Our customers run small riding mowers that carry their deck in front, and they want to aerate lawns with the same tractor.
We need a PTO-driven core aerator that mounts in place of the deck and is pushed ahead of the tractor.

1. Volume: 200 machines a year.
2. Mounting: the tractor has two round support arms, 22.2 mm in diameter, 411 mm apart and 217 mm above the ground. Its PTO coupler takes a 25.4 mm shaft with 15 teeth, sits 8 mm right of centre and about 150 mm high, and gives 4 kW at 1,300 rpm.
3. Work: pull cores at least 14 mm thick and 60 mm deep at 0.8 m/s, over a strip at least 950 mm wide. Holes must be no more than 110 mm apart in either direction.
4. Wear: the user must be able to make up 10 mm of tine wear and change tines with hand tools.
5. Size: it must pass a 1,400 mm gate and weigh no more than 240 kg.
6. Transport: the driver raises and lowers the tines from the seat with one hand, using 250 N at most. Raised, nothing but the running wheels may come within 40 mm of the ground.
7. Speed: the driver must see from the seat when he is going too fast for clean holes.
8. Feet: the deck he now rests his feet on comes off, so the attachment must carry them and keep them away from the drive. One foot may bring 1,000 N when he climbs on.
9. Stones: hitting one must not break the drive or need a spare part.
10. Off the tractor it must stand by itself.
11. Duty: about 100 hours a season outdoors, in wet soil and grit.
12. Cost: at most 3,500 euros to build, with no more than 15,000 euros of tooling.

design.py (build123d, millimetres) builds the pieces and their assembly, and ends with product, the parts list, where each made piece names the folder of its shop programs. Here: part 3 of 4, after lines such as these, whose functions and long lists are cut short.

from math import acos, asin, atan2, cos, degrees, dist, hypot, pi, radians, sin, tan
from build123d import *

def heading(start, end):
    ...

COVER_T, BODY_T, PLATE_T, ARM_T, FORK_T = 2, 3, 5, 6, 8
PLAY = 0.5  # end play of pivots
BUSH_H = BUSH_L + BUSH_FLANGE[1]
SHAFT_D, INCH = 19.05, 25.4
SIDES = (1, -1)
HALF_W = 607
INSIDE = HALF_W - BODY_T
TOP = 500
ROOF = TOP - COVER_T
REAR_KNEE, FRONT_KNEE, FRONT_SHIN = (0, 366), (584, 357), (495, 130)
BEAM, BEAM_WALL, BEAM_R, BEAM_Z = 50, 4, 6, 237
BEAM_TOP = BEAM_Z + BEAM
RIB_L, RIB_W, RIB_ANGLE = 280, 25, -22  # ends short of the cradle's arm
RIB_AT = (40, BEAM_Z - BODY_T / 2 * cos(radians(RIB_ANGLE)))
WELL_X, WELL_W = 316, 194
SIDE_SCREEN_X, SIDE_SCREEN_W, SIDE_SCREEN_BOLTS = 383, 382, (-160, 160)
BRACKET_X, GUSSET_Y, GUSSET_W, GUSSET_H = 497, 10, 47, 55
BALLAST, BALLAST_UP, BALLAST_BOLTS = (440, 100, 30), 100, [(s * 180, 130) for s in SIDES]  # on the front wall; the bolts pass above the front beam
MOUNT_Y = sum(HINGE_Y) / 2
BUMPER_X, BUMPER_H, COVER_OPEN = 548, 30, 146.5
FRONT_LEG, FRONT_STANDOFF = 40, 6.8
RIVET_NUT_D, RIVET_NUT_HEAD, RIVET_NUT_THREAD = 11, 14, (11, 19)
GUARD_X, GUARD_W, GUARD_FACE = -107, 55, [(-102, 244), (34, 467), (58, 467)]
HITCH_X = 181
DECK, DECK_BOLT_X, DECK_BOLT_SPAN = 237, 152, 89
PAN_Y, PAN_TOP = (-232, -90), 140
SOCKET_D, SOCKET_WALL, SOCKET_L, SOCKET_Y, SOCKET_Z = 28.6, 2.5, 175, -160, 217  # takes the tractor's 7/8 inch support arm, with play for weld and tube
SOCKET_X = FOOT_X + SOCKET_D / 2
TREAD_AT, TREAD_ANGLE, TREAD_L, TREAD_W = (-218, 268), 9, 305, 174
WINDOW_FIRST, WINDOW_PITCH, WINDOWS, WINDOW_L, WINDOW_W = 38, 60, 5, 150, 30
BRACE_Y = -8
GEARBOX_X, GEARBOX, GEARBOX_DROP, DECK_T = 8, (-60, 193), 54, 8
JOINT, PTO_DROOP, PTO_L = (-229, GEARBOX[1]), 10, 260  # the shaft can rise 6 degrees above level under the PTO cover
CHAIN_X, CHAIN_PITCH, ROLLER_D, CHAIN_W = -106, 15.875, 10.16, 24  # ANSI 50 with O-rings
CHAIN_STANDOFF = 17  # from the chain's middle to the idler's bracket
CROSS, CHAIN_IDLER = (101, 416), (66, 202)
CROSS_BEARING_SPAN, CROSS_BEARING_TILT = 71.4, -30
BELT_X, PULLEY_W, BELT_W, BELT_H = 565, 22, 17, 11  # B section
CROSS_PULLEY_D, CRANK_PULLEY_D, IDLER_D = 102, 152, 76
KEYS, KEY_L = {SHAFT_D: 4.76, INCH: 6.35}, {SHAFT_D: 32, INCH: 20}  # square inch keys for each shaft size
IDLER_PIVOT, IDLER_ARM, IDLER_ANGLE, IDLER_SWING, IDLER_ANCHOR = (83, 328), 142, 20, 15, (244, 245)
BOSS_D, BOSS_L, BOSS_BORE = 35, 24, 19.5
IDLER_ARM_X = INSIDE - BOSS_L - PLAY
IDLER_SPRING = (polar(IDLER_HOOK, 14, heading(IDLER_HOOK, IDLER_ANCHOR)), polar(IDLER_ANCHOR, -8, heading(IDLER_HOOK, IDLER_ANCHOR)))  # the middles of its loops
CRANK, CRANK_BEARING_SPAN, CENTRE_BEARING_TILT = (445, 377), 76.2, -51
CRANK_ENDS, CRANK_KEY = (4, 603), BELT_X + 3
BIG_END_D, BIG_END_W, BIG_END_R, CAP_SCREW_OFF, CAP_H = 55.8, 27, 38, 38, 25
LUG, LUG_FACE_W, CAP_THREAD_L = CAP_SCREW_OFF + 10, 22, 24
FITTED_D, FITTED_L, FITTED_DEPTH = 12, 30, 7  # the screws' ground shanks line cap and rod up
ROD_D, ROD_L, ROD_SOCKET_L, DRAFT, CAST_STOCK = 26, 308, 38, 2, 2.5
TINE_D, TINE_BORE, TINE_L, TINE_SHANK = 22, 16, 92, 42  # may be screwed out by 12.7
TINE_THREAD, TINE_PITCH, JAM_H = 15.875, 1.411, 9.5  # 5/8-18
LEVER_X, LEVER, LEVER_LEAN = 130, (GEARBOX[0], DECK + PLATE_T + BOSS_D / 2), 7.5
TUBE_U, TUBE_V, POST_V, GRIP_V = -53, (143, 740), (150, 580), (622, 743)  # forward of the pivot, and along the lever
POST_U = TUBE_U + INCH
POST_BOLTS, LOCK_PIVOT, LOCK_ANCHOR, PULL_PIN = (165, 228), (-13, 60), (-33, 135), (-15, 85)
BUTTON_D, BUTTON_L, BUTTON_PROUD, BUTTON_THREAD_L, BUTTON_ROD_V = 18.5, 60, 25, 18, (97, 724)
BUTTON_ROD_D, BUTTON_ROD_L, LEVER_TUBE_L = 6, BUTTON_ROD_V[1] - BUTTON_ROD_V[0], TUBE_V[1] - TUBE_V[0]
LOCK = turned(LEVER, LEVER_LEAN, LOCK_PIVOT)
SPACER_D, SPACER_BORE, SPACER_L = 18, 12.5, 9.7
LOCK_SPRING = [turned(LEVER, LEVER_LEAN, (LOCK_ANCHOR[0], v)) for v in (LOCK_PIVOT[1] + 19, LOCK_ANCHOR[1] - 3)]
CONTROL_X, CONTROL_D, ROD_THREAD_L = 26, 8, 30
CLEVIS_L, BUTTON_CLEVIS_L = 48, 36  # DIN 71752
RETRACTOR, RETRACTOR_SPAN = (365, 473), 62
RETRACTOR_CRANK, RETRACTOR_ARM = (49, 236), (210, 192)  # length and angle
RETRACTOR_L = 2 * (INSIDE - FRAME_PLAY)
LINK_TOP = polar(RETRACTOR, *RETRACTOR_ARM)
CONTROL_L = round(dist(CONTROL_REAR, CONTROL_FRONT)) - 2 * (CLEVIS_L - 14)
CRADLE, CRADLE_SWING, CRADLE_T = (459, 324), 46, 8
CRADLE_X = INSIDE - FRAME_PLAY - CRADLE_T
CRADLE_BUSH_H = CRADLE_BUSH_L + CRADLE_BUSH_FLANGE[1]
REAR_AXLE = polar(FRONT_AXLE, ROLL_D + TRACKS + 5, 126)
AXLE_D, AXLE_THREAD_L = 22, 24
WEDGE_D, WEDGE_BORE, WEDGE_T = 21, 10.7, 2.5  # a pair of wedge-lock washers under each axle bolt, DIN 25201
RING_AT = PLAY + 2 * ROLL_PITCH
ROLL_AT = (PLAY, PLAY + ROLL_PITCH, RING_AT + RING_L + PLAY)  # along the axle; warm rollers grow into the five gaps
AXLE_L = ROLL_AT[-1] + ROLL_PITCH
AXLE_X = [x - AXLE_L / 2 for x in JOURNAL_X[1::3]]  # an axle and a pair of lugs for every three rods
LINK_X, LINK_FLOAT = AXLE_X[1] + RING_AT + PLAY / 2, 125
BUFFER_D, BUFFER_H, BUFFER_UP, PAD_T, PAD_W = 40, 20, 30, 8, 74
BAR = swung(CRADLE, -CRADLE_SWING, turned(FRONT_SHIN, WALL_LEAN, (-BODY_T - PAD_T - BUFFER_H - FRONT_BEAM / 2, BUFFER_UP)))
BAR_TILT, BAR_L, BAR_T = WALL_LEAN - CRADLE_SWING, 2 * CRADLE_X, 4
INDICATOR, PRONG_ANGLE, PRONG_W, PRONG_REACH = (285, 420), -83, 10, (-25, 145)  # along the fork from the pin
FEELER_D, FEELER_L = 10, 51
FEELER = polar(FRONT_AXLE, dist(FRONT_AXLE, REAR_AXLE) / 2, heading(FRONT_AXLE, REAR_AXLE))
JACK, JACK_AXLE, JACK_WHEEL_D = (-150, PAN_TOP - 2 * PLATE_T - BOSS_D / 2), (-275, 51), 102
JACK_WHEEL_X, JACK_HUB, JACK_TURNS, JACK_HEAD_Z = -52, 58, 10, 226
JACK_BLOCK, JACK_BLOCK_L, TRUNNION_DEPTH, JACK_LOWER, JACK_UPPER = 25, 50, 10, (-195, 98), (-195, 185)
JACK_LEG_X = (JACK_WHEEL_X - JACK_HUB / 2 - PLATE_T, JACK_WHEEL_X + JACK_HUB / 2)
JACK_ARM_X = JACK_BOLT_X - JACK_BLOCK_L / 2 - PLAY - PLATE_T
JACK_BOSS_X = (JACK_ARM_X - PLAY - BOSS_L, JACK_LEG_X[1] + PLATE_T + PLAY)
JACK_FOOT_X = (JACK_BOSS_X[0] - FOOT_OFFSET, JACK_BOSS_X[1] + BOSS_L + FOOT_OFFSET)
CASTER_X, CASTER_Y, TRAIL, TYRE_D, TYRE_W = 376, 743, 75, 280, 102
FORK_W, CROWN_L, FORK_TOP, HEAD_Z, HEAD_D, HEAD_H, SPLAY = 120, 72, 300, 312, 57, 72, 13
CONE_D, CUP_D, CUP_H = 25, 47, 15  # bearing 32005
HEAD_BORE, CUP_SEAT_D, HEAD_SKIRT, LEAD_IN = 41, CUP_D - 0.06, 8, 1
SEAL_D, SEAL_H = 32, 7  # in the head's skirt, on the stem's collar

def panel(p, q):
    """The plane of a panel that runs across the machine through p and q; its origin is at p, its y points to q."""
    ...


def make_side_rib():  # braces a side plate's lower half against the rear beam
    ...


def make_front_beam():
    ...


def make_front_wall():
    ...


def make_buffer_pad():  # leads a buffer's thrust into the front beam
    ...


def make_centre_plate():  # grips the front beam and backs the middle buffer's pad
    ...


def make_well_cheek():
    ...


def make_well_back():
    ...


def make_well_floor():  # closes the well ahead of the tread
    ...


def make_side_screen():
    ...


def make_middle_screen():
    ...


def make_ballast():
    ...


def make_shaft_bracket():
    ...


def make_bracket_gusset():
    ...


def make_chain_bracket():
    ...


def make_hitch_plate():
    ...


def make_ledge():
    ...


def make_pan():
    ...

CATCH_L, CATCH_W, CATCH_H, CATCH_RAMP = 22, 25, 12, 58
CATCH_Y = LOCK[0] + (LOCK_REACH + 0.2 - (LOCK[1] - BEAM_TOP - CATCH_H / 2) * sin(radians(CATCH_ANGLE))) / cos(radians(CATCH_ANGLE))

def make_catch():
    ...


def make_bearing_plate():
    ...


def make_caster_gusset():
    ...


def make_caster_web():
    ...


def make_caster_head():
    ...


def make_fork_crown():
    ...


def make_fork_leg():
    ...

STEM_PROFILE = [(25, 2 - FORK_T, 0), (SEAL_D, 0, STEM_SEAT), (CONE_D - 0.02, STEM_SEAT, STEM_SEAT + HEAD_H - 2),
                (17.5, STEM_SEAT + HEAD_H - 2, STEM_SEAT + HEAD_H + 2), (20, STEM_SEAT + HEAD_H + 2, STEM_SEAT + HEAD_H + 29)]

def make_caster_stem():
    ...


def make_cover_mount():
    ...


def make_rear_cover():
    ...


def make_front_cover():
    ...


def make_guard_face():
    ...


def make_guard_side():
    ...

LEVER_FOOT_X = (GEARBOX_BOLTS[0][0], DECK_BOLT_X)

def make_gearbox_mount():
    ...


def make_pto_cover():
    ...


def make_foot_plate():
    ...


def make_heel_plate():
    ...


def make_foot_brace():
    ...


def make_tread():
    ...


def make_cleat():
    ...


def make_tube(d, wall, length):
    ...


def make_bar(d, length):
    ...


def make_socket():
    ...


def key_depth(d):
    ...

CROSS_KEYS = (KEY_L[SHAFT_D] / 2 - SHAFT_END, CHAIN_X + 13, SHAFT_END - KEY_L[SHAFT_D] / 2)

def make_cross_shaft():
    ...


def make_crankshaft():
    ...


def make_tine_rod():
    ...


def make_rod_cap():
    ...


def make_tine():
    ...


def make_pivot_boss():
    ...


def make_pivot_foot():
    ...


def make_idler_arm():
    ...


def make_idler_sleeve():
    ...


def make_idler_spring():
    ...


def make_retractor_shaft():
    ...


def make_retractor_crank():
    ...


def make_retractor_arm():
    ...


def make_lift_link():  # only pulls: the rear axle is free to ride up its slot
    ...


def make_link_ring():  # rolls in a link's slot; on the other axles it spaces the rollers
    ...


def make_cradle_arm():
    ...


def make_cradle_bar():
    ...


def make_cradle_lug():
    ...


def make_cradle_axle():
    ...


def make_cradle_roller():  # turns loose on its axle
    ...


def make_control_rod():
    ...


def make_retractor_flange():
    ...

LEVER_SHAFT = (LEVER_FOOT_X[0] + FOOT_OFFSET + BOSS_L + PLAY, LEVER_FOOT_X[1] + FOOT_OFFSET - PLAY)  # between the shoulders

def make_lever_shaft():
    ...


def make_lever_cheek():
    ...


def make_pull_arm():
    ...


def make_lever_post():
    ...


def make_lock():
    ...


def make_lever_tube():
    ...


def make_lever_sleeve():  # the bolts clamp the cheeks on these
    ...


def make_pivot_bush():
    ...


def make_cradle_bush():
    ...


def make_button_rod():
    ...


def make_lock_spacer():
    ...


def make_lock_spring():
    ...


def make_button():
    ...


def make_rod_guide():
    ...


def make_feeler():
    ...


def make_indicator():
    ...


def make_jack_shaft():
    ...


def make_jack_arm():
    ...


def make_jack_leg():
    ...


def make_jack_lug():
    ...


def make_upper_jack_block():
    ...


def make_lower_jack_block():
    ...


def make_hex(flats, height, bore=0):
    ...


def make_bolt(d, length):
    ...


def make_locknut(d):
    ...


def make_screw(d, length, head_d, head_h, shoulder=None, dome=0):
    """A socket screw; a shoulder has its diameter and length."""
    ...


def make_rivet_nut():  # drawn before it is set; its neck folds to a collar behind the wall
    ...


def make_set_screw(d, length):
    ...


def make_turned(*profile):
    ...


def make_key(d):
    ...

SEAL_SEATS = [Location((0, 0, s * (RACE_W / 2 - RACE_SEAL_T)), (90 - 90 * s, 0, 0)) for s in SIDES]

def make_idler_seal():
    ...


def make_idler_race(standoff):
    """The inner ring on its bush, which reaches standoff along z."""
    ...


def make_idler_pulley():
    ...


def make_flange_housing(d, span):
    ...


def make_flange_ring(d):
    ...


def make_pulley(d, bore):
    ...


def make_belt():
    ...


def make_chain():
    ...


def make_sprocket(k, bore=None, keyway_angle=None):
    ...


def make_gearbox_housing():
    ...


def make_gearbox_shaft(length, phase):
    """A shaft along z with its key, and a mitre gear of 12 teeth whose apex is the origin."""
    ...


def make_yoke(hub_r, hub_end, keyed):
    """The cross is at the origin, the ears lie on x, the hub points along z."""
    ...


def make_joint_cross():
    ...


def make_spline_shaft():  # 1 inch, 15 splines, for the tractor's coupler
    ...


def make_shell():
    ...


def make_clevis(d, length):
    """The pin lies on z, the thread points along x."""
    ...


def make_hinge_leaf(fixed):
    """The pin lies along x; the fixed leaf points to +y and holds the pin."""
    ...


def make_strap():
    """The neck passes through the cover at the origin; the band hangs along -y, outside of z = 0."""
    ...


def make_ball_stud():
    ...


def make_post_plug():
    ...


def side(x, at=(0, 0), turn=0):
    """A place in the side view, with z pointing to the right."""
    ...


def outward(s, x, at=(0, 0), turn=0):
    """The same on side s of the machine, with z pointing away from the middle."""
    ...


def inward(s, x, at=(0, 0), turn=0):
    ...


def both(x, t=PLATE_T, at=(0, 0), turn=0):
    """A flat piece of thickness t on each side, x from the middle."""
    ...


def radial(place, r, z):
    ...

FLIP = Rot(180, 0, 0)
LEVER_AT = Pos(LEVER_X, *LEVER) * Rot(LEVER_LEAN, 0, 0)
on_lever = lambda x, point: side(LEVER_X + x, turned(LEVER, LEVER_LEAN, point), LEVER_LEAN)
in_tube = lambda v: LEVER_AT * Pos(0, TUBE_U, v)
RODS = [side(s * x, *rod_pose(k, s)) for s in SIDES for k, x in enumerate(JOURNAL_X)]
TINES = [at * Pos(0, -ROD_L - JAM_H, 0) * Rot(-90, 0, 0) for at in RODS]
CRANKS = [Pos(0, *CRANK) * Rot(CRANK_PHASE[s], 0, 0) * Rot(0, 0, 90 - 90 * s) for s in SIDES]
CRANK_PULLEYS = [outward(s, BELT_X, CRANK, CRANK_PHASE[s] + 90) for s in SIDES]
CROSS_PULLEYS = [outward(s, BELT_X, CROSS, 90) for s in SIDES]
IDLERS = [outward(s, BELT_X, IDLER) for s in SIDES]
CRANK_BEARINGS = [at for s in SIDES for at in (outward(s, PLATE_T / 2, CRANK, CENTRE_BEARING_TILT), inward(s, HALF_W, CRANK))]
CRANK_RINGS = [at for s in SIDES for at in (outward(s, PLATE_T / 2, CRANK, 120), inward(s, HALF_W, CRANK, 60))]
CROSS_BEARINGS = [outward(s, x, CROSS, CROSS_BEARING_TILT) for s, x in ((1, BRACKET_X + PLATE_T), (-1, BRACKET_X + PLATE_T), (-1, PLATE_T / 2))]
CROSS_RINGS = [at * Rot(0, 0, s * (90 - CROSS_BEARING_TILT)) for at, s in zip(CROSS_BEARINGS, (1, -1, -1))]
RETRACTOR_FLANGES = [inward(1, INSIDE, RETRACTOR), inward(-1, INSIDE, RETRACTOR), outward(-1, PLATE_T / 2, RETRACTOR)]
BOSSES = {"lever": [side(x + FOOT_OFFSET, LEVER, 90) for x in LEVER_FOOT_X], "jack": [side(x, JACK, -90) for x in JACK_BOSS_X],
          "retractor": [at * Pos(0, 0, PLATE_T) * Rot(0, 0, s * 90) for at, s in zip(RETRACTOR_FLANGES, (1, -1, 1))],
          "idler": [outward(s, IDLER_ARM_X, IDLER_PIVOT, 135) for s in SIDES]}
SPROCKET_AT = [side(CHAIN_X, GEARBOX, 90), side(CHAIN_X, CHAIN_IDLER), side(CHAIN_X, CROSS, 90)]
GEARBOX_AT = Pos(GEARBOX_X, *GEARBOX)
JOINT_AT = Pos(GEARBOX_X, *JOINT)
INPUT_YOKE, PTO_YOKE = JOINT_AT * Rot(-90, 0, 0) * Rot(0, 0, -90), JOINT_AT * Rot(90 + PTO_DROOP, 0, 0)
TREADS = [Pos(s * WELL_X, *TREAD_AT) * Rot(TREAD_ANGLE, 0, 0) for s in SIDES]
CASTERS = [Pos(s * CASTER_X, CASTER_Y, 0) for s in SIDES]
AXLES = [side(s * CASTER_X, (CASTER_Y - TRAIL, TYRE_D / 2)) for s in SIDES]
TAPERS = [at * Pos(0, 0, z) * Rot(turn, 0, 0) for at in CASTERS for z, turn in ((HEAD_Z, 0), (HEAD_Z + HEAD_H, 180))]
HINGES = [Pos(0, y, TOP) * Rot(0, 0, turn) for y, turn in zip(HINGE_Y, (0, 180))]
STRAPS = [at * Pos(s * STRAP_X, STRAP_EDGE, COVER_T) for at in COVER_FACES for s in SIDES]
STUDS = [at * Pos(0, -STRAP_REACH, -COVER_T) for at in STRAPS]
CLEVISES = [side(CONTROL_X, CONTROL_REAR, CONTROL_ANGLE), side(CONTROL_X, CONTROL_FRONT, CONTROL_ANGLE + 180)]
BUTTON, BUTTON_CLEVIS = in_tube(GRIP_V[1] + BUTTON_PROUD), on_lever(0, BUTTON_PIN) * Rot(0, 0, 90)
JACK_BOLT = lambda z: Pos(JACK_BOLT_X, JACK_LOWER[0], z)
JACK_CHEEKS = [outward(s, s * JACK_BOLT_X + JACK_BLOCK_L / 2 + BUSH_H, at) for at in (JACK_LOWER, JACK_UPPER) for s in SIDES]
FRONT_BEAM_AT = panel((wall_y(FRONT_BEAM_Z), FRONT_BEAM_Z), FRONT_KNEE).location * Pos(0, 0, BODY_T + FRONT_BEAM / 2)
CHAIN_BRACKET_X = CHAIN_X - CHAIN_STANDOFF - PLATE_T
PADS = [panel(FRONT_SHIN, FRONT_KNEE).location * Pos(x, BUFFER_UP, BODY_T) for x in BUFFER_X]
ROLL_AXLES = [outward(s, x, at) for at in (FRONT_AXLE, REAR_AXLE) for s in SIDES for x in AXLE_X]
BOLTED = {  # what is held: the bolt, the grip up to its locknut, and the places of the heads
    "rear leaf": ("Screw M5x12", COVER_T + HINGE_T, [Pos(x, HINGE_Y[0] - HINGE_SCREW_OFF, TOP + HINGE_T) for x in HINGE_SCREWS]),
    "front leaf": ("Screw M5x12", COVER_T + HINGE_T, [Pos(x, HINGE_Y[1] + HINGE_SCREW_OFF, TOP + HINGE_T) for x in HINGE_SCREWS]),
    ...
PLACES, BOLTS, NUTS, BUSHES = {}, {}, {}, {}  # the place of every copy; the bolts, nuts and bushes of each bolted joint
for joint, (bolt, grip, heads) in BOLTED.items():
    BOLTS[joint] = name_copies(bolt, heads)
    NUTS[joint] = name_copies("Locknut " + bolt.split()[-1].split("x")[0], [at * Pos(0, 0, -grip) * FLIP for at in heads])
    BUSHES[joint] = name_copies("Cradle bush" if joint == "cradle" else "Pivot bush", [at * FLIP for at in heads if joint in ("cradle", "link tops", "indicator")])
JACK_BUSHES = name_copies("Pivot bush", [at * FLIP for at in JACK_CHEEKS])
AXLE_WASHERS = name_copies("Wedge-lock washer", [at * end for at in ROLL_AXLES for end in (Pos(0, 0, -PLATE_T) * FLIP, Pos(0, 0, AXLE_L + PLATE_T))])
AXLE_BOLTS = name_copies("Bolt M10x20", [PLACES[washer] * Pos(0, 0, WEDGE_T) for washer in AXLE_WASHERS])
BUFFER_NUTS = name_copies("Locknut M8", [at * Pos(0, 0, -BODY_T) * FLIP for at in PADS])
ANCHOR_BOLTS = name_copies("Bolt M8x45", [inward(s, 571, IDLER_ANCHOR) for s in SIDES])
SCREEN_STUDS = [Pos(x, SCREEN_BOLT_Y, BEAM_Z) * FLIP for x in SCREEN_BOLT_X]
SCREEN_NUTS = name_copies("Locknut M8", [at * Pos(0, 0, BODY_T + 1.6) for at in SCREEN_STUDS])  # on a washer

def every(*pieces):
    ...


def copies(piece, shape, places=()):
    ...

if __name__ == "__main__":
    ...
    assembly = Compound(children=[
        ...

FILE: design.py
        *copies("Side rib", make_side_rib(), [inward(s, INSIDE, RIB_AT, RIB_ANGLE) * Rot(90, 0, 0) for s in SIDES]),  # Side rib
        *copies("Centre plate", make_centre_plate(), [Pos()]),  # Centre plate
        *copies("Front wall", make_front_wall(), [Pos()]),  # Front wall
        *copies("Front beam", make_front_beam(), [FRONT_BEAM_AT]),  # Front beam
        *copies("Well cheek", make_well_cheek(), both(WELL_X + WELL_W / 2, BODY_T) + both(WELL_X - WELL_W / 2 - BODY_T, BODY_T)),  # Well cheek
        *copies("Well back", make_well_back(), [Pos(s * WELL_X, 0, 0) for s in SIDES]),  # Well back
        *copies("Well floor", make_well_floor(), [Pos(s * WELL_X, BEAM, BEAM_TOP) for s in SIDES]),  # Well floor
        *copies("Shaft bracket", make_shaft_bracket(), both(BRACKET_X)),  # Shaft bracket
        *copies("Bracket gusset", make_bracket_gusset(), [Pos(s * BRACKET_X, GUSSET_Y + PLATE_T / 2, BEAM_TOP) * Rot(90, 90 - 90 * s, 0) for s in SIDES]),  # Bracket gusset
        *copies("Buffer pad", make_buffer_pad(), PADS),  # Buffer pad
        *copies("Chain bracket", make_chain_bracket(), [side(CHAIN_BRACKET_X)]),  # Chain bracket
        *copies("Hitch plate", make_hitch_plate(), both(HITCH_X)),  # Hitch plate
        *copies("Ledge", make_ledge(), [Pos(s * DECK_BOLT_X, GEARBOX[0], DECK - DECK_T) for s in SIDES]),  # Ledge
        *copies("Pan", make_pan(), [Pos()]),  # Pan
        *copies("Jack lug", make_jack_lug(), [side(x, JACK_UPPER) for x in (JACK_ARM_X, JACK_LEG_X[0])]),  # Jack lug
        *copies("Catch", make_catch(), [Pos(LEVER_X, CATCH_Y, BEAM_TOP + CATCH_H / 2)]),  # Catch
        *copies("Caster gusset", make_caster_gusset(), [at * Rot(0, 0, s * SPLAY - 90) * Pos(0, s * (HEAD_D + PLATE_T) / 2, 0) * Rot(90, 0, 0) for at in CASTERS for s in SIDES]),  # Caster gusset
        *copies("Caster web", make_caster_web(), [at * Pos(0, 0, HEAD_Z) for at in CASTERS]),  # Caster web
        *copies("Caster head", make_caster_head(), TAPERS[::2]),  # Caster head
        *copies("Bearing plate", make_bearing_plate(), both(HALF_W)),  # Bearing plate

        *copies("Fork crown", make_fork_crown(), [at * Pos(0, 0, FORK_TOP) for at in CASTERS]),  # Fork crown
        *copies("Fork leg", make_fork_leg(), [at * leg for at in CASTERS for leg in both(FORK_W / 2, FORK_T, (0, FORK_TOP))]),  # Fork leg
        *copies("Caster stem", make_caster_stem(), [at * Pos(0, 0, FORK_TOP) for at in CASTERS]),  # Caster stem
        *copies("Bearing cup", make_turned((21, 3.5), (CUP_D / 2, 3.5), (CUP_D / 2, CUP_H), (18, CUP_H)), TAPERS),  # Bearing cup
        *copies("Bearing cone", make_turned((CONE_D / 2, 0), (19, 0), (20.95, 3.5), (17.95, CUP_H), (CONE_D / 2, CUP_H)), TAPERS),  # Bearing cone

        *copies("Stem seal", make_tube(CUP_D, (CUP_D - SEAL_D) / 2, SEAL_H), [at * Pos(0, 0, -HEAD_SKIRT) for at in TAPERS[::2]]),  # Stem seal
        *copies("Stem washer", make_tube(37, 8, 3), [at * FLIP for at in TAPERS[1::2]]),  # Stem washer
        *copies("Stem nut", make_locknut(20), [at * FLIP * Pos(0, 0, 3) for at in TAPERS[1::2]]),  # Stem nut
        *copies("Dust cap", make_turned((27.6, -10), (31, -10), (31, 36, 8), (0, 36), (0, 33), (27.6, 33, 5)), [at * FLIP for at in TAPERS[1::2]]),  # Dust cap
        *copies("Caster tyre", make_turned((64, -40), (105, -TYRE_W / 2, 40), (TYRE_D / 2, -44, 22), (TYRE_D / 2, 44, 22), (105, TYRE_W / 2, 40), (64, 40)), AXLES),  # Caster tyre
        *copies("Caster rim", make_turned((12.55, -50), (26, -50), (26, -12), (58, -20), (61, -40), (64, -40), (64, 40), (61, 40), (58, 20), (26, 12), (26, 50), (12.55, 50)), AXLES),  # Caster rim
        *copies("Caster axle", make_turned((8.1, -FORK_W / 2), (16, -FORK_W / 2), (16, -50.2), (12.5, -50.2), (12.5, 50.2), (16, 50.2), (16, FORK_W / 2), (8.1, FORK_W / 2)), AXLES),  # Caster axle

        *copies("Cover mount", make_cover_mount(), [Pos()]),  # Cover mount
        *copies("Rear cover", make_rear_cover(), [Pos()]),  # Rear cover
        *copies("Guard face", make_guard_face(), [Pos(GUARD_X, 0, 0)]),  # Guard face
        *copies("Guard side", make_guard_side(), [side(GUARD_X - GUARD_W / 2), side(GUARD_X + GUARD_W / 2 - COVER_T)]),  # Guard side
        *copies("Front cover", make_front_cover(), [Pos()]),  # Front cover
        *copies("Fixed leaf", make_hinge_leaf(True), HINGES),  # Fixed leaf
        *copies("Moving leaf", make_hinge_leaf(False), HINGES),  # Moving leaf

        *copies("Bumper", make_turned((4, 0), (17, 0), (16, BUMPER_H), (0, BUMPER_H), (0, 13), (4, 13)), [Pos(s * BUMPER_X, MOUNT_Y, TOP) for s in SIDES]),  # Bumper
        *copies("Bolt M8x12", make_bolt(8, 12), [Pos(s * BUMPER_X, MOUNT_Y, ROOF) * FLIP for s in SIDES]),  # Bolt M8x12
        *copies("Strap", make_strap(), STRAPS),  # Strap
        *copies("Ball stud", make_ball_stud(), STUDS),  # Ball stud
        *copies("Rivet nut", make_rivet_nut(), STUDS[:2]),  # Rivet nut
        *copies("Screen stud", make_bar(8, 20), SCREEN_STUDS),  # Screen stud
        *copies("Screen washer", make_tube(16, 3.8, 1.6), [at * Pos(0, 0, BODY_T) for at in SCREEN_STUDS]),  # Screen washer
        *copies("Nut M8", make_hex(13, 6.8, 8), [at * FLIP for at in STUDS[2:]] + [radial(at, CLEVIS_L, 0) for at in CLEVISES]
                + [at for s in SIDES for at in (inward(s, INSIDE, IDLER_ANCHOR), outward(s, HALF_W, IDLER_ANCHOR))]),  # Nut M8
        *copies("Gearbox mount", make_gearbox_mount(), [Pos(0, 0, DECK)]),  # Gearbox mount
        *copies("PTO cover", make_pto_cover(), [Pos()]),  # PTO cover
        *copies("Side screen", make_side_screen(), [Pos(s * SIDE_SCREEN_X, 0, 0) for s in SIDES]),  # Side screen
        *copies("Middle screen", make_middle_screen(), [Pos()]),  # Middle screen
        *copies("Ballast", make_ballast(), [panel(FRONT_SHIN, FRONT_KNEE).location * Pos(0, BALLAST_UP, 0)]),  # Ballast

        *copies("Foot plate", make_foot_plate(), both(HITCH_X + PLATE_T)),  # Foot plate
        *copies("Heel plate", make_heel_plate(), [Pos(0, TREAD_AT[0] - PLATE_T / 2, 0) * Rot(90, 90 - 90 * s, 0) for s in SIDES]),  # Heel plate
        *copies("Foot brace", make_foot_brace(), [Pos(0, BRACE_Y + PLATE_T / 2, 0) * Rot(90, 90 - 90 * s, 0) for s in SIDES]),  # Foot brace
        *copies("Tread", make_tread(), TREADS),  # Tread
        *copies("Cleat", make_cleat(), [at * Pos(0, WINDOW_FIRST + k * WINDOW_PITCH + s * (WINDOW_W - COVER_T) / 2, 0) for at in TREADS for k in range(WINDOWS) for s in SIDES]),  # Cleat
        *copies("Socket", make_socket(), [Pos(s * SOCKET_X, SOCKET_Y, SOCKET_Z) * Rot(90, 0, 0) for s in SIDES]),  # Socket

        *copies("Spline shaft", make_spline_shaft(), [PTO_YOKE]),  # Spline shaft
        *copies("Spline yoke", make_yoke(18, 85, False), [PTO_YOKE]),  # Spline yoke
        *copies("Joint cross", make_joint_cross(), [JOINT_AT * Rot(90, 0, 0)]),  # Joint cross
        *copies("Input yoke", make_yoke(22, 70, True), [INPUT_YOKE]),  # Input yoke
        *copies("Gearbox housing", make_gearbox_housing(), [GEARBOX_AT]),  # Gearbox housing
        *copies("Gearbox input", make_gearbox_shaft(GEARBOX[0] - JOINT[0] - 40, 0), [GEARBOX_AT * Rot(90, 0, 0) * Rot(0, 0, 90)]),  # Gearbox input
        *copies("Gearbox output", make_gearbox_shaft(119, 15), [GEARBOX_AT * Rot(0, -90, 0)]),  # Gearbox output
        *copies("Gearbox sprocket", make_sprocket(0, INCH, 90), SPROCKET_AT[:1]),  # Gearbox sprocket
        *copies("Idler sprocket", make_sprocket(1), SPROCKET_AT[1:2]),  # Idler sprocket
        *copies("Idler sprocket race", make_idler_race(CHAIN_STANDOFF), [SPROCKET_AT[1] * FLIP]),  # Idler sprocket race
        *copies("Idler sprocket seal", make_idler_seal(), [SPROCKET_AT[1] * seat for seat in SEAL_SEATS]),  # Idler sprocket seal
        *copies("Driven sprocket", make_sprocket(2, SHAFT_D, 90), SPROCKET_AT[2:]),  # Driven sprocket
        *copies("Chain", make_chain(), [side(CHAIN_X)]),  # Chain
        *copies("Cross shaft", make_cross_shaft(), [Pos(0, *CROSS)]),  # Cross shaft
        *copies("Cross key", make_key(SHAFT_D), [Pos(x, *CROSS) for x in CROSS_KEYS]),  # Cross key
        *copies("Cross bearing", make_flange_housing(SHAFT_D, CROSS_BEARING_SPAN), CROSS_BEARINGS),  # Cross bearing
        *copies("Cross bearing ring", make_flange_ring(SHAFT_D), CROSS_RINGS),  # Cross bearing ring
        *copies("Cross pulley", make_pulley(CROSS_PULLEY_D, SHAFT_D), CROSS_PULLEYS),  # Cross pulley
        *copies("Belt", make_belt(), [side(s * BELT_X) for s in SIDES]),  # Belt
        *copies("Idler pulley", make_idler_pulley(), IDLERS),  # Idler pulley
        *copies("Idler pulley race", make_idler_race(IDLER_ARM_X - BELT_X), IDLERS),  # Idler pulley race
        *copies("Idler pulley seal", make_idler_seal(), [at * seat for at in IDLERS for seat in SEAL_SEATS]),  # Idler pulley seal
        *copies("Idler arm", make_idler_arm(), both(IDLER_ARM_X, at=IDLER_PIVOT)),  # Idler arm
        *copies("Idler sleeve", make_idler_sleeve(), [inward(s, INSIDE, IDLER_PIVOT) for s in SIDES]),  # Idler sleeve
        *copies("Idler washer", make_tube(30, 9.75, 2.5), [inward(s, IDLER_ARM_X - PLAY, IDLER_PIVOT) for s in SIDES]),  # Idler washer
        *copies("Idler spring", make_idler_spring(), [radial(side(s * (IDLER_ARM_X + PLATE_T / 2), IDLER_SPRING[0], heading(*IDLER_SPRING)), 0, 0) for s in SIDES]),  # Idler spring
        *copies("Nut M6", make_hex(10, 5.2, 6), [radial(BUTTON_CLEVIS, BUTTON_CLEVIS_L, 0), BUTTON * Pos(0, 0, -BUTTON_L) * FLIP]),  # Nut M6

        *copies("Crankshaft", make_crankshaft(), CRANKS),  # Crankshaft
        *copies("Crank key", make_key(INCH), [at * Pos(CRANK_KEY, 0, 0) for at in CRANKS]),  # Crank key
        *copies("Crank pulley", make_pulley(CRANK_PULLEY_D, INCH), CRANK_PULLEYS),  # Crank pulley
        *copies("Crank bearing", make_flange_housing(INCH, CRANK_BEARING_SPAN), CRANK_BEARINGS),  # Crank bearing
        *copies("Crank bearing ring", make_flange_ring(INCH), CRANK_RINGS),  # Crank bearing ring
        *copies("Ring screw", make_set_screw(6, 6), [radial(at, d / 2 + 6, 23) for d, rings in ((INCH, CRANK_RINGS), (SHAFT_D, CROSS_RINGS)) for at in rings]),  # Ring screw
        *copies("Hub screw", make_set_screw(6, 6), [radial(at, d / 2 + KEYS[d] - key_depth(d) + 6, z) for at, d, z in [
            *[(at, INCH, 0) for at in CRANK_PULLEYS], *[(at, SHAFT_D, 0) for at in CROSS_PULLEYS], (SPROCKET_AT[2], SHAFT_D, 15), (SPROCKET_AT[0], INCH, 15), (INPUT_YOKE, INCH, 54)]]),  # Hub screw
        *copies("Tine rod", make_tine_rod(), RODS),  # Tine rod
        *copies("Rod cap", make_rod_cap(), RODS),  # Rod cap
        *copies("Shell", make_shell(), RODS + [at * FLIP for at in RODS]),  # Shell
        *copies("Cap screw", make_screw(10, FITTED_L + 16, 18, 9, shoulder=(FITTED_D - 0.02, FITTED_L)), [at * Pos(s * CAP_SCREW_OFF, CAP_H, 0) * Rot(-90, 0, 0) for s in SIDES for at in RODS]),  # Cap screw
        *copies("Tine", make_tine(), TINES),  # Tine
        *copies("Tine nut", make_hex(23.8, JAM_H, TINE_THREAD), TINES),  # Tine nut
        *copies("Grease nipple", make_turned((0, -5), (3, -5), (3, 0), (4, 0), (4, 3), (2.2, 5), (3.2, 8), (2, 10.5), (0, 10.5)),
                [at * Pos(0, BIG_END_R + 2, 0) * Rot(-90, 0, 0) for at in RODS] + [radial(at, BOSS_D / 2, BOSS_L / 2) for group in BOSSES.values() for at in group]
                + [radial(at * Rot(0, 0, 90), HEAD_D / 2, HEAD_H / 2) for at in TAPERS[::2]]),  # Grease nipple

        *copies("Pivot boss", make_pivot_boss(), [at for group in BOSSES.values() for at in group]),  # Pivot boss
        *copies("Pivot foot", make_pivot_foot(), [Pos(x, LEVER[0], DECK) for x in LEVER_FOOT_X] + [Pos(x, JACK[0], PAN_TOP - PLATE_T) * turn for x, turn in zip(JACK_FOOT_X, (FLIP, Rot(0, 180, 0)))]),  # Pivot foot
        *copies("Retractor flange", make_retractor_flange(), RETRACTOR_FLANGES),  # Retractor flange
        *copies("Retractor shaft", make_retractor_shaft(), [side(-RETRACTOR_L / 2, RETRACTOR)]),  # Retractor shaft
        *copies("Retractor crank", make_retractor_crank(), [side(CONTROL_X - ARM_T / 2, RETRACTOR, RETRACTOR_CRANK[1])]),  # Retractor crank
        *copies("Retractor arm", make_retractor_arm(), both(LINK_X + PLATE_T + PLAY, at=RETRACTOR, turn=RETRACTOR_ARM[1])),  # Retractor arm
        *copies("Lift link", make_lift_link(), both(LINK_X, at=LINK_TOP, turn=heading(LINK_TOP, REAR_AXLE))),  # Lift link
        *copies("Cradle arm", make_cradle_arm(), both(CRADLE_X, CRADLE_T, BAR, BAR_TILT)),  # Cradle arm
        *copies("Cradle bar", make_cradle_bar(), [Pos(0, *BAR) * Rot(BAR_TILT, 0, 0)]),  # Cradle bar
        *copies("Cradle lug", make_cradle_lug(), [at for x in AXLE_X for end in (-PLATE_T, AXLE_L) for at in both(x + end, at=BAR, turn=BAR_TILT)]),  # Cradle lug
        *copies("Cradle axle", make_cradle_axle(), ROLL_AXLES),  # Cradle axle
        *copies("Wedge-lock washer", make_tube(WEDGE_D, (WEDGE_D - WEDGE_BORE) / 2, WEDGE_T)),  # Wedge-lock washer
        *copies("Cradle roller", make_cradle_roller(), [at * Pos(0, 0, z) for at in ROLL_AXLES for z in ROLL_AT]),  # Cradle roller
        *copies("Link ring", make_link_ring(), [at * Pos(0, 0, RING_AT) for at in ROLL_AXLES]),  # Link ring
        *copies("Cradle bush", make_cradle_bush()),  # Cradle bush
        *copies("Buffer", make_turned((0, -23), (4, -23), (4, 0), (BUFFER_D / 2, 0), (BUFFER_D / 2, BUFFER_H, 2), (0, BUFFER_H)), [at * Pos(0, 0, PAD_T) for at in PADS]),  # Buffer
        *copies("Control rod", make_control_rod(), [radial(CLEVISES[0], CLEVIS_L - 14, 0)]),  # Control rod
        *copies("Control clevis", make_clevis(8, CLEVIS_L), CLEVISES),  # Control clevis
        *copies("Lever shaft", make_lever_shaft(), [side(LEVER_SHAFT[0], LEVER)]),  # Lever shaft
        *copies("Pull arm", make_pull_arm(), [side(CONTROL_X, LEVER, LEVER_LEAN)]),  # Pull arm
        *copies("Lever cheek", make_lever_cheek(), [on_lever(x, (0, 0)) for x in (INCH / 2, -INCH / 2 - PLATE_T)]),  # Lever cheek
        *copies("Lever post", make_lever_post(), [LEVER_AT * Pos(0, POST_U, 0)]),  # Lever post

        *copies("Post plug", make_post_plug(), [LEVER_AT * Pos(0, POST_U, POST_V[1])]),  # Post plug
        *copies("Lever tube", make_lever_tube(), [in_tube(TUBE_V[0])]),  # Lever tube
        *copies("Grip", make_turned((12.3, GRIP_V[0]), (16.5, GRIP_V[0], 2), (16.5, GRIP_V[1], 3), (10, GRIP_V[1]), (10, TUBE_V[1]), (12.3, TUBE_V[1])), [in_tube(0)]),  # Grip
        *copies("Button", make_button(), [BUTTON]),  # Button
        *copies("Button rod", make_button_rod(), [in_tube(BUTTON_ROD_V[0])]),  # Button rod
        *copies("Rod guide", make_rod_guide(), [in_tube(TUBE_V[0])]),  # Rod guide
        *copies("Button clevis", make_clevis(6, BUTTON_CLEVIS_L), [BUTTON_CLEVIS]),  # Button clevis
        *copies("Lock", make_lock(), [side(LEVER_X, LOCK)]),  # Lock
        *copies("Lock spacer", make_lock_spacer(), [on_lever(x, LOCK_PIVOT) for x in (INCH / 2 - SPACER_L, -INCH / 2)]),  # Lock spacer
        *copies("Lever sleeve", make_lever_sleeve(), [on_lever(-INCH / 2, p) for p in (LOCK_PIVOT, *[(POST_U, v) for v in POST_BOLTS])]),  # Lever sleeve
        *copies("Pivot bush", make_pivot_bush()),  # Pivot bush
        *copies("Anchor pin", make_bar(5, 35), [on_lever(-17.5, LOCK_ANCHOR)]),  # Anchor pin
        *copies("Lock spring", make_lock_spring(), [Pos(LEVER_X, *LOCK_SPRING[0]) * Rot(LEVER_LEAN, 0, 0)]),  # Lock spring
        *copies("Indicator", make_indicator(), [side(PLATE_T / 2 + PLAY, INDICATOR)]),  # Indicator
        *copies("Feeler", make_feeler(), [side(AXLE_X[0] - FEELER_L, FEELER)]),  # Feeler

        *copies("Jack shaft", make_jack_shaft(), [side(JACK_BOSS_X[0], JACK)]),  # Jack shaft
        *copies("Jack leg", make_jack_leg(), [side(x, JACK) for x in JACK_LEG_X]),  # Jack leg
        *copies("Jack arm", make_jack_arm(), [side(JACK_ARM_X, JACK, heading(JACK, JACK_LOWER))]),  # Jack arm

        *copies("Jack wheel", make_turned((8.55, -20), (24, -20), (26, -26), (JACK_WHEEL_D / 2, -26, 18), (JACK_WHEEL_D / 2, 26, 18), (26, 26), (24, 20), (8.55, 20)), [side(JACK_WHEEL_X, JACK_AXLE)]),  # Jack wheel
        *copies("Jack wheel bearing", make_turned((4.1, -29), (8, -29), (17, -25), (17, -20.2), (8.5, -20.2), (8.5, 20.2), (17, 20.2), (17, 25), (8, 29), (4.1, 29)), [side(JACK_WHEEL_X, JACK_AXLE)]),  # Jack wheel bearing
        *copies("Upper jack block", make_upper_jack_block(), [JACK_BOLT(JACK_UPPER[1])]),  # Upper jack block
        *copies("Lower jack block", make_lower_jack_block(), [JACK_BOLT(JACK_LOWER[1])]),  # Lower jack block
        *copies("Jack trunnion", make_bolt(8, 16), JACK_CHEEKS),  # Jack trunnion
        *copies("Jack bolt", make_bolt(12, 160), [JACK_BOLT(JACK_HEAD_Z)]),  # Jack bolt
        *copies("Jack washer", make_tube(24, 5.5, 2.5), [JACK_BOLT(JACK_LOWER[1] + JACK_BLOCK / 2), JACK_BOLT(JACK_LOWER[1] - JACK_BLOCK / 2 - 2.7)]),  # Jack washer
        *copies("Jack nut", make_hex(18, 6, 12), [JACK_BOLT(JACK_LOWER[1] + JACK_BLOCK / 2 + 2.5 + 6 * k) for k in range(2)]),  # Jack nut
        *copies("Locknut M12", make_locknut(12), [JACK_BOLT(JACK_LOWER[1] - JACK_BLOCK / 2 - 2.7) * FLIP]),  # Locknut M12

        *copies("Screw M5x12", make_screw(5, 12, 9.5, 2.75, dome=2.4)),  # Screw M5x12
        *copies("Screw M6x16", make_screw(6, 16, 10.5, 3.3, dome=2.8)),  # Screw M6x16
        *copies("Shoulder screw M5x12", make_screw(5, 21.5, 10, 4.5, shoulder=(6, 12))),  # Shoulder screw M5x12
        *copies("Shoulder screw M6x16", make_screw(6, 27, 13, 5.5, shoulder=(8, 16))),  # Shoulder screw M6x16
        *copies("Bolt M6x20", make_bolt(6, 20)),  # Bolt M6x20
        *copies("Bolt M8x20", make_bolt(8, 20)),  # Bolt M8x20
        *copies("Bolt M8x25", make_bolt(8, 25)),  # Bolt M8x25
        *copies("Bolt M8x30", make_bolt(8, 30)),  # Bolt M8x30
        *copies("Bolt M8x35", make_bolt(8, 35)),  # Bolt M8x35
        *copies("Bolt M8x40", make_bolt(8, 40)),  # Bolt M8x40
        *copies("Bolt M8x45", make_bolt(8, 45)),  # Bolt M8x45
        *copies("Bolt M8x50", make_bolt(8, 50)),  # Bolt M8x50
        *copies("Bolt M8x80", make_bolt(8, 80)),  # Bolt M8x80
        *copies("Bolt M10x20", make_bolt(10, 20)),  # Bolt M10x20
        *copies("Bolt M10x25", make_bolt(10, 25)),  # Bolt M10x25
        *copies("Bolt M10x30", make_bolt(10, 30)),  # Bolt M10x30
        *copies("Bolt M10x35", make_bolt(10, 35)),  # Bolt M10x35
        *copies("Bolt M10x45", make_bolt(10, 45)),  # Bolt M10x45
        *copies("Bolt M10x50", make_bolt(10, 50)),  # Bolt M10x50
        *copies("Bolt M10x80", make_bolt(10, 80)),  # Bolt M10x80
        *copies("Bolt M16x160", make_bolt(16, 160)),  # Bolt M16x160
        *copies("Locknut M5", make_locknut(5)),  # Locknut M5
        *copies("Locknut M6", make_locknut(6)),  # Locknut M6
        *copies("Locknut M8", make_locknut(8), [at * Pos(0, 0, -FRONT_STANDOFF - BODY_T) * FLIP for at in STUDS[2:]]),  # Locknut M8
        *copies("Locknut M10", make_locknut(10)),  # Locknut M10
        *copies("Locknut M16", make_locknut(16)),  # Locknut M16
    ])

    # ------------------------------------------------------------ the product

    PAINT, BLACK, ZINC, STEEL, S355 = "#b4b4b4 paint", "black paint", "zinc steel", "mild steel S235", "structural steel S355"
    X, Y, Z = [1, 0, 0], [0, 1, 0], [0, 0, 1]
    LEFT, REAR, BELOW = [-1, 0, 0], [0, -1, 0], [0, 0, -1]

    def made(material, finish, *pieces, **more):
        return {piece: {"folder": piece.lower().replace(" ", "_"), "material": material, "finish": finish, **more} for piece in pieces}

    def bought(name, material, finish, *pieces, **more):
        return {piece: {"bought": name, "material": material, "finish": finish, **more} for piece in pieces}

    def thread(male, d, pitch, start, end):
        return {"male": male, "d": d, "pitch": pitch, "from": start, "to": end}

    def tapped(d, pitch, start, end):
        return [thread(False, d, pitch, start, end)]

    def shank(d, pitch, start, end):
        return [thread(True, d, pitch, [0, 0, start], [0, 0, end])]

    def one(piece, *numbers):
        return [f"{piece}-{n}" for n in numbers]

    def hardware(*joints):
        return [name for joint in joints for name in BOLTS[joint] + NUTS[joint] + BUSHES[joint]]

    def joined(how, firsts, seconds):
        """Each of firsts to its share of seconds."""
        return [[name, seconds[k * len(seconds) // len(firsts)], how] for k, name in enumerate(firsts)]

    def hinge(name, on, moves, x, at, **more):
        return {"name": name, "type": "hinge", "on": on, "moves": moves, "at": [x, *at], "axis": X, **more}

    def put(names, way=None, travel=40):
        return [{"put": names, "from": list(way), "travel": travel} if way else {"put": names}]

    def each(names, way, travel=40):
        return [step for name in names for step in put([name], way, travel)]

    def own_z(name, sense=1):
        return [round(sense * c, 4) + 0.0 for c in Plane(PLACES[name]).z_dir]

    def along(names, *moves):
        """Each copy on a path of straight moves, given from its place outward."""
        return [{"put": [name], "path": [list(move) for move in moves]} for name in names]

    def fit(names, travel=30, sense=1, then=()):
        """Each copy comes along its own z axis, after the moves of then."""
        return [step for name in names for step in along([name], [c * travel for c in own_z(name, sense)], *then)]

    def fasten(*joints, bolts=(), nuts=()):
        lengths = {joint: int(BOLTED[joint][0].split("x")[-1]) + 11 * ("Shoulder" in BOLTED[joint][0]) + 1 for joint in joints}
        return [step for joint, length in lengths.items() for step in fit(BUSHES[joint], CRADLE_BUSH_H if joint == "cradle" else BUSH_H, -1) + fit(BOLTS[joint], length, then=bolts) + fit(NUTS[joint], length - BOLTED[joint][1], then=nuts)]

    def fasten_from_below(*joints, y=None):
        """The nuts come up through the nearest gap between the rods."""
        gap = lambda x: min((s * g for s in SIDES for g in (113, 295, 542.5)), key=lambda g: abs(g - x)) - x
        return [step for joint in joints for step in fit(BOLTS[joint], 18)
                + [step for nut in NUTS[joint] for step in fit([nut], 12, then=[(gap(PLACES[nut].position.X), y - PLACES[nut].position.Y if y else 0, 0), (0, 0, -450)])]]

    def group(name, steps, way=None, travel=0):
        return [{"group": name, "steps": steps}] + (put(["@" + name], way, travel) if way else [])

    def in_place(names, how):
        return [{"put": [name], "in_place": how} for name in names]

    def ring(piece, n):
        """A flange bearing, housing and inner ring."""
        return [f"{piece}-{n}", f"{piece} ring-{n}"]

    pieces = {
        **made(STEEL, PAINT, "Rear beam", "Front beam", "Right side plate", "Left side plate", "Centre plate", "Skid", "Side rib", "Front wall", "Well cheek", "Well back", "Well floor", "Side screen", "Middle screen", "Ballast", "Shaft bracket", "Bracket gusset", "Chain bracket", "Buffer pad",
               "Hitch plate", "Ledge", "Pan", "Jack lug", "Catch", "Caster gusset", "Caster web", "Bearing plate", "Fork leg", "Cover mount", "Rear cover",
               "Guard face", "Guard side", "Front cover", "Gearbox mount", "PTO cover", "Foot plate", "Heel plate", "Foot brace", "Tread", "Cleat", "Socket", "Idler arm",
               "Pivot foot", "Retractor flange", "Retractor crank", "Retractor arm", "Cradle arm", "Cradle bar", "Cradle lug", "Feeler",
               "Lever post", "Lever tube", "Rod guide", "Jack shaft", "Jack leg", "Jack arm"),
        **made(S355, PAINT, "Fork crown", "Retractor shaft", "Lever shaft", "Pull arm", "Lever cheek"),
        **made(S355, ZINC, "Lock"),
        **made(STEEL, PAINT, "Pivot boss", threads=tapped(6, 1, [BOSS_D / 2, 0, BOSS_L / 2], [BOSS_BORE / 2, 0, BOSS_L / 2])),
        **made(S355, PAINT, "Caster stem", threads=shank(20, 1.5, *STEM_PROFILE[-1][1:])),
        **made(STEEL, ZINC, "Lift link", "Lock spacer", "Idler sleeve", "Indicator"),
        **made(STEEL, PAINT, "Caster head", threads=tapped(6, 1, [0, HEAD_D / 2, HEAD_H / 2], [0, HEAD_BORE / 2, HEAD_H / 2])),
        **made("steel C45", ZINC, "Cradle axle", threads=tapped(10, 1.5, [0, 0, 0], [0, 0, AXLE_THREAD_L]) + tapped(10, 1.5, [0, 0, AXLE_L], [0, 0, AXLE_L - AXLE_THREAD_L])),
        **made("acetal (POM)", "black plastic", "Cradle roller"),
        **made("phosphor bronze", "bronze", "Cradle bush", "Link ring"),
        **made(STEEL, ZINC, "Control rod", threads=shank(8, 1.25, 0, ROD_THREAD_L) + shank(8, 1.25, CONTROL_L - ROD_THREAD_L, CONTROL_L)),
        **made(STEEL, ZINC, "Button rod", threads=shank(6, 1, 0, ROD_THREAD_L) + shank(6, 1, BUTTON_ROD_L - ROD_THREAD_L, BUTTON_ROD_L)),
        **made(STEEL, ZINC, "Lower jack block", threads=[thread(False, 8, 1.25, [s * JACK_BLOCK_L / 2, 0, 0], [s * (JACK_BLOCK_L / 2 - TRUNNION_DEPTH), 0, 0]) for s in SIDES]),
        **made(STEEL, ZINC, "Upper jack block", threads=[thread(False, 8, 1.25, [s * JACK_BLOCK_L / 2, 0, 0], [s * (JACK_BLOCK_L / 2 - TRUNNION_DEPTH), 0, 0]) for s in SIDES]
               + tapped(12, 1.75, [0, 0, JACK_BLOCK / 2], [0, 0, -JACK_BLOCK / 2])),
        **made("steel C45", ZINC, "Pivot bush", "Lever sleeve"),
        **made("steel C45", "grey steel", "Cross shaft"),
        **made("ductile iron", BLACK, "Crankshaft"),
        **made("ductile iron", BLACK, "Tine rod", threads=[thread(False, 10, 1.5, [s * CAP_SCREW_OFF, -FITTED_DEPTH, 0], [s * CAP_SCREW_OFF, -CAP_THREAD_L, 0]) for s in SIDES]
               + tapped(TINE_THREAD, TINE_PITCH, [0, -ROD_L, 0], [0, ROD_SOCKET_L - ROD_L, 0])),
        **made("ductile iron", BLACK, "Rod cap", threads=tapped(6, 1, [0, BIG_END_R + 2, 0], [0, BIG_END_D / 2, 0])),
        **made("alloy steel 42CrMo4", "blackened steel", "Tine", threads=shank(TINE_THREAD, TINE_PITCH, 3, TINE_SHANK)),
        **made("acetal (POM)", "black plastic", "Button", threads=tapped(6, 1, [0, 0, -BUTTON_L], [0, 0, BUTTON_THREAD_L - BUTTON_L])),
        **made("spring steel", ZINC, "Idler spring", "Lock spring"),

        **bought("tapered roller bearing, 25 x 47 x 15", "bearing steel 100Cr6", "bright steel", "Bearing cup", "Bearing cone"),
        **bought("rotary shaft seal 32 x 47 x 7, type AS", "rubber NBR", "black rubber", "Stem seal"),
        **bought("rubber buffer 40 x 20, 70 Shore A, one stud M8 x 23", "rubber NR", "black rubber", "Buffer", threads=shank(8, 1.25, 0, -23)),
        **bought("rubber dust cap for 57 mm tube", "rubber EPDM", "black rubber", "Dust cap"),
        **bought("pneumatic wheel 11 x 4.00-5 with bearings and axle tube", "rubber", "black rubber", "Caster tyre", grams=1400),
        **bought("pneumatic wheel 11 x 4.00-5 with bearings and axle tube", "steel", "white paint", "Caster rim", grams=1500),
        **bought("pneumatic wheel 11 x 4.00-5 with bearings and axle tube", "steel", ZINC, "Caster axle"),
        **bought("piano hinge 40 x 1.2, 1168 long", "steel", PAINT, "Fixed leaf", "Moving leaf"),
        **bought("rubber bumper 34 x 30, M8 female", "rubber", "black rubber", "Bumper", threads=tapped(8, 1.25, [0, 0, 0], [0, 0, 13])),
        **bought("rubber draw strap for a 10 mm ball stud, 55 to its eye, stretched to 70", "rubber EPDM", "black rubber", "Strap"),
        **bought("ball stud 10, M8 x 20", "steel", ZINC, "Ball stud", threads=shank(8, 1.25, 0, -20)),
        **bought("blind rivet nut M8, countersunk head, sheet 3.5-6", "steel", ZINC, "Rivet nut", threads=tapped(8, 1.25, *[[0, 0, -z] for z in RIVET_NUT_THREAD])),
        **bought("weld stud M8 x 20, ISO 13918", "steel", PAINT, "Screen stud", threads=shank(8, 1.25, 3, 20)),
        **bought("PTO universal joint, 1 inch bore, with 15-spline shaft", "steel", "bright steel", "Spline shaft"),
        **bought("PTO universal joint, 1 inch bore, with 15-spline shaft", "steel", BLACK, "Spline yoke", "Joint cross"),
        **bought("PTO universal joint, 1 inch bore, with 15-spline shaft", "steel", BLACK, "Input yoke", threads=tapped(6, 1, [15.9, 0, 54], [22, 0, 54])),
        **bought("right-angle gearbox 1:1, 8 kW, 1 inch keyed shafts, oil filled", "cast iron", BLACK, "Gearbox housing"),
        **bought("right-angle gearbox 1:1, 8 kW, 1 inch keyed shafts, oil filled", "hardened steel", "steel", "Gearbox input", "Gearbox output"),
        **bought("sprocket ANSI 50, 11 teeth, 1 inch keyed bore", "steel C45", "blackened steel", "Gearbox sprocket", threads=tapped(6, 1, [15.9, 0, 15], [20.5, 0, 15])),
        **bought("sprocket ANSI 50, 19 teeth, 3/4 inch keyed bore", "steel C45", "blackened steel", "Driven sprocket", threads=tapped(6, 1, [11.9, 0, 15], [20.5, 0, 15])),
        **bought("ball bearing idler sprocket ANSI 50, 13 teeth, 2RS", "steel", "blackened steel", "Idler sprocket", "Idler sprocket race"),
        **bought("ball bearing idler sprocket ANSI 50, 13 teeth, 2RS", "rubber NBR", "black rubber", "Idler sprocket seal"),
        **bought("O-ring roller chain ANSI 50, 54 links", "steel", "grey steel", "Chain"),
        **bought("parallel key 3/16 inch x 32", "steel C45", "steel", "Cross key"),
        **bought("parallel key 1/4 inch x 20", "steel C45", "steel", "Crank key"),
        **bought("two-bolt flange ball bearing SBLF 204-12, 3/4 inch", "cast iron", BLACK, "Cross bearing"),
        **bought("two-bolt flange ball bearing SBLF 204-12, 3/4 inch", "bearing steel 100Cr6", "bright steel", "Cross bearing ring", threads=tapped(6, 1, [SHAFT_D / 2, 0, 23], [SHAFT_D / 2 + 5, 0, 23])),
        **bought("two-bolt flange ball bearing SBLF 205-16, 1 inch", "cast iron", BLACK, "Crank bearing"),
        **bought("two-bolt flange ball bearing SBLF 205-16, 1 inch", "bearing steel 100Cr6", "bright steel", "Crank bearing ring", threads=tapped(6, 1, [INCH / 2, 0, 23], [INCH / 2 + 5, 0, 23])),
        **bought("V-pulley B, 4 inch, 3/4 inch keyed bore", "cast iron", BLACK, "Cross pulley", threads=tapped(6, 1, [11.9, 0, 0], [36, 0, 0])),
        **bought("V-pulley B, 6 inch, 1 inch keyed bore", "cast iron", BLACK, "Crank pulley", threads=tapped(6, 1, [15.9, 0, 0], [36, 0, 0])),
        **bought("cogged aramid V-belt BX, 17 x 11, datum length 1100, for pulleys from 90 and back idlers", "rubber", "black rubber", "Belt"),
        **bought("ball bearing flat idler pulley, 3 inch, 2RS", "steel", ZINC, "Idler pulley", "Idler pulley race"),
        **bought("ball bearing flat idler pulley, 3 inch, 2RS", "rubber NBR", "black rubber", "Idler pulley seal"),
        **bought("flanged plain bearing half shell 50.8 x 55.8 x 28, with tang and grease groove", "phosphor bronze", "bronze", "Shell"),
        **bought("jam nut 5/8-18", "steel", ZINC, "Tine nut", threads=tapped(TINE_THREAD, TINE_PITCH, [0, 0, 0], [0, 0, JAM_H])),
        **bought("grease nipple M6, DIN 71412 A", "steel", ZINC, "Grease nipple", threads=shank(6, 1, 0, -5)),
        **bought("clevis DIN 71752 G8x32", "steel", ZINC, "Control clevis", threads=tapped(8, 1.25, [CLEVIS_L, 0, 0], [CLEVIS_L - 16, 0, 0])),
        **bought("clevis DIN 71752 G6x24", "steel", ZINC, "Button clevis", threads=tapped(6, 1, [BUTTON_CLEVIS_L, 0, 0], [BUTTON_CLEVIS_L - 12, 0, 0])),
        **bought("ribbed tube plug 1 x 1 inch, for walls of 1.5 to 2.5", "LDPE", "black plastic", "Post plug"),
        **bought("handle grip for 1 inch tube, open for a button", "rubber", "black rubber", "Grip"),
        **bought("spring pin 5 x 35, ISO 8752", "spring steel", "blackened steel", "Anchor pin"),
        **bought("wheel 4 x 2 inch with bearings", "rubber", "black rubber", "Jack wheel"),
        **bought("wheel 4 x 2 inch with bearings", "steel", ZINC, "Jack wheel bearing"),
        **bought("socket screw M5 with a shoulder 6 x 12, ISO 7379", "steel", "blackened steel", "Shoulder screw M5x12", threads=shank(5, 0.8, -12, -21.5)),
        **bought("socket screw M6 with a shoulder 8 x 16, ISO 7379", "steel", "blackened steel", "Shoulder screw M6x16", threads=shank(6, 1, -16, -27)),
        **bought("fitted socket screw M10 with a ground shank 12 x 30, ISO 7379", "steel", "blackened steel", "Cap screw", threads=shank(10, 1.5, -FITTED_L, -FITTED_L - 16)),
        **bought("large washer M10, ISO 7093", "steel", ZINC, "Idler washer"),
        **bought("wedge-lock washer pair M10, wide, 10.7 x 21 x 2.5, DIN 25201", "hardened steel", ZINC, "Wedge-lock washer"),
        **bought("thrust washer 13 x 24 x 2.5, oil-impregnated", "sintered bronze", "bronze", "Jack washer"),
        # Screws and studs that have no locknut, jam nut or wedge-lock washer go in with threadlocker
        **{piece: {"bought": standard} for piece, standard in {
            "Stem washer": "ISO7089 M20", "Screen washer": "ISO7089 M8", "Stem nut": "ISO10511 M20x1.5", "Nut M6": "ISO4032 M6", "Nut M8": "ISO4032 M8", "Ring screw": "ISO4026 M6x6", "Hub screw": "ISO4026 M6x6",
            "Jack trunnion": "ISO4017 M8x16", "Jack bolt": "ISO4017 M12x160", "Jack nut": "ISO4035 M12"}.items()},
        **{piece: {"bought": f"{standard} {piece.split()[1]}"} for piece in sorted({name.rpartition("-")[0] for name in PLACES})
           for kind, standard in (("Bolt M", "ISO4017"), ("Screw M", "ISO7380"), ("Locknut M", "ISO10511")) if piece.startswith(kind)},
    }

    ROD_NUMBERS = range(1, len(RODS) + 1)
    SIDE_PLATES = every("Right side plate", "Left side plate")

    BOSS_NAMES = dict(zip(BOSSES, (one("Pivot boss", 1, 2), one("Pivot boss", 3, 4), one("Pivot boss", 5, 6, 7), one("Pivot boss", 8, 9))))
    BOSS_NIPPLES = every("Grease nipple")[len(RODS):]
    FRONT_STUD_NUTS = every("Locknut M8")[-2:]

    bodies = {
        "frame": ["Rear beam-1"],
        "spline": every("Spline shaft", "Spline yoke"),
        "cross": ["Joint cross-1"],
        "input": ["Gearbox input-1", "Input yoke-1", "Hub screw-7"],
        "output": ["Gearbox output-1", "Gearbox sprocket-1", "Hub screw-6"],
        "chain idler": every("Idler sprocket", "Idler sprocket seal"),
        "cross shaft": every("Cross shaft", "Cross key", "Cross bearing ring", "Cross pulley", "Driven sprocket") + one("Hub screw", 3, 4, 5) + one("Ring screw", 5, 6, 7),

        **{f"crank {n}": [f"Crankshaft-{n}", f"Crank key-{n}", f"Crank pulley-{n}", f"Hub screw-{n}"] + one("Crank bearing ring", 2 * n - 1, 2 * n) + one("Ring screw", 2 * n - 1, 2 * n) for n in (1, 2)},
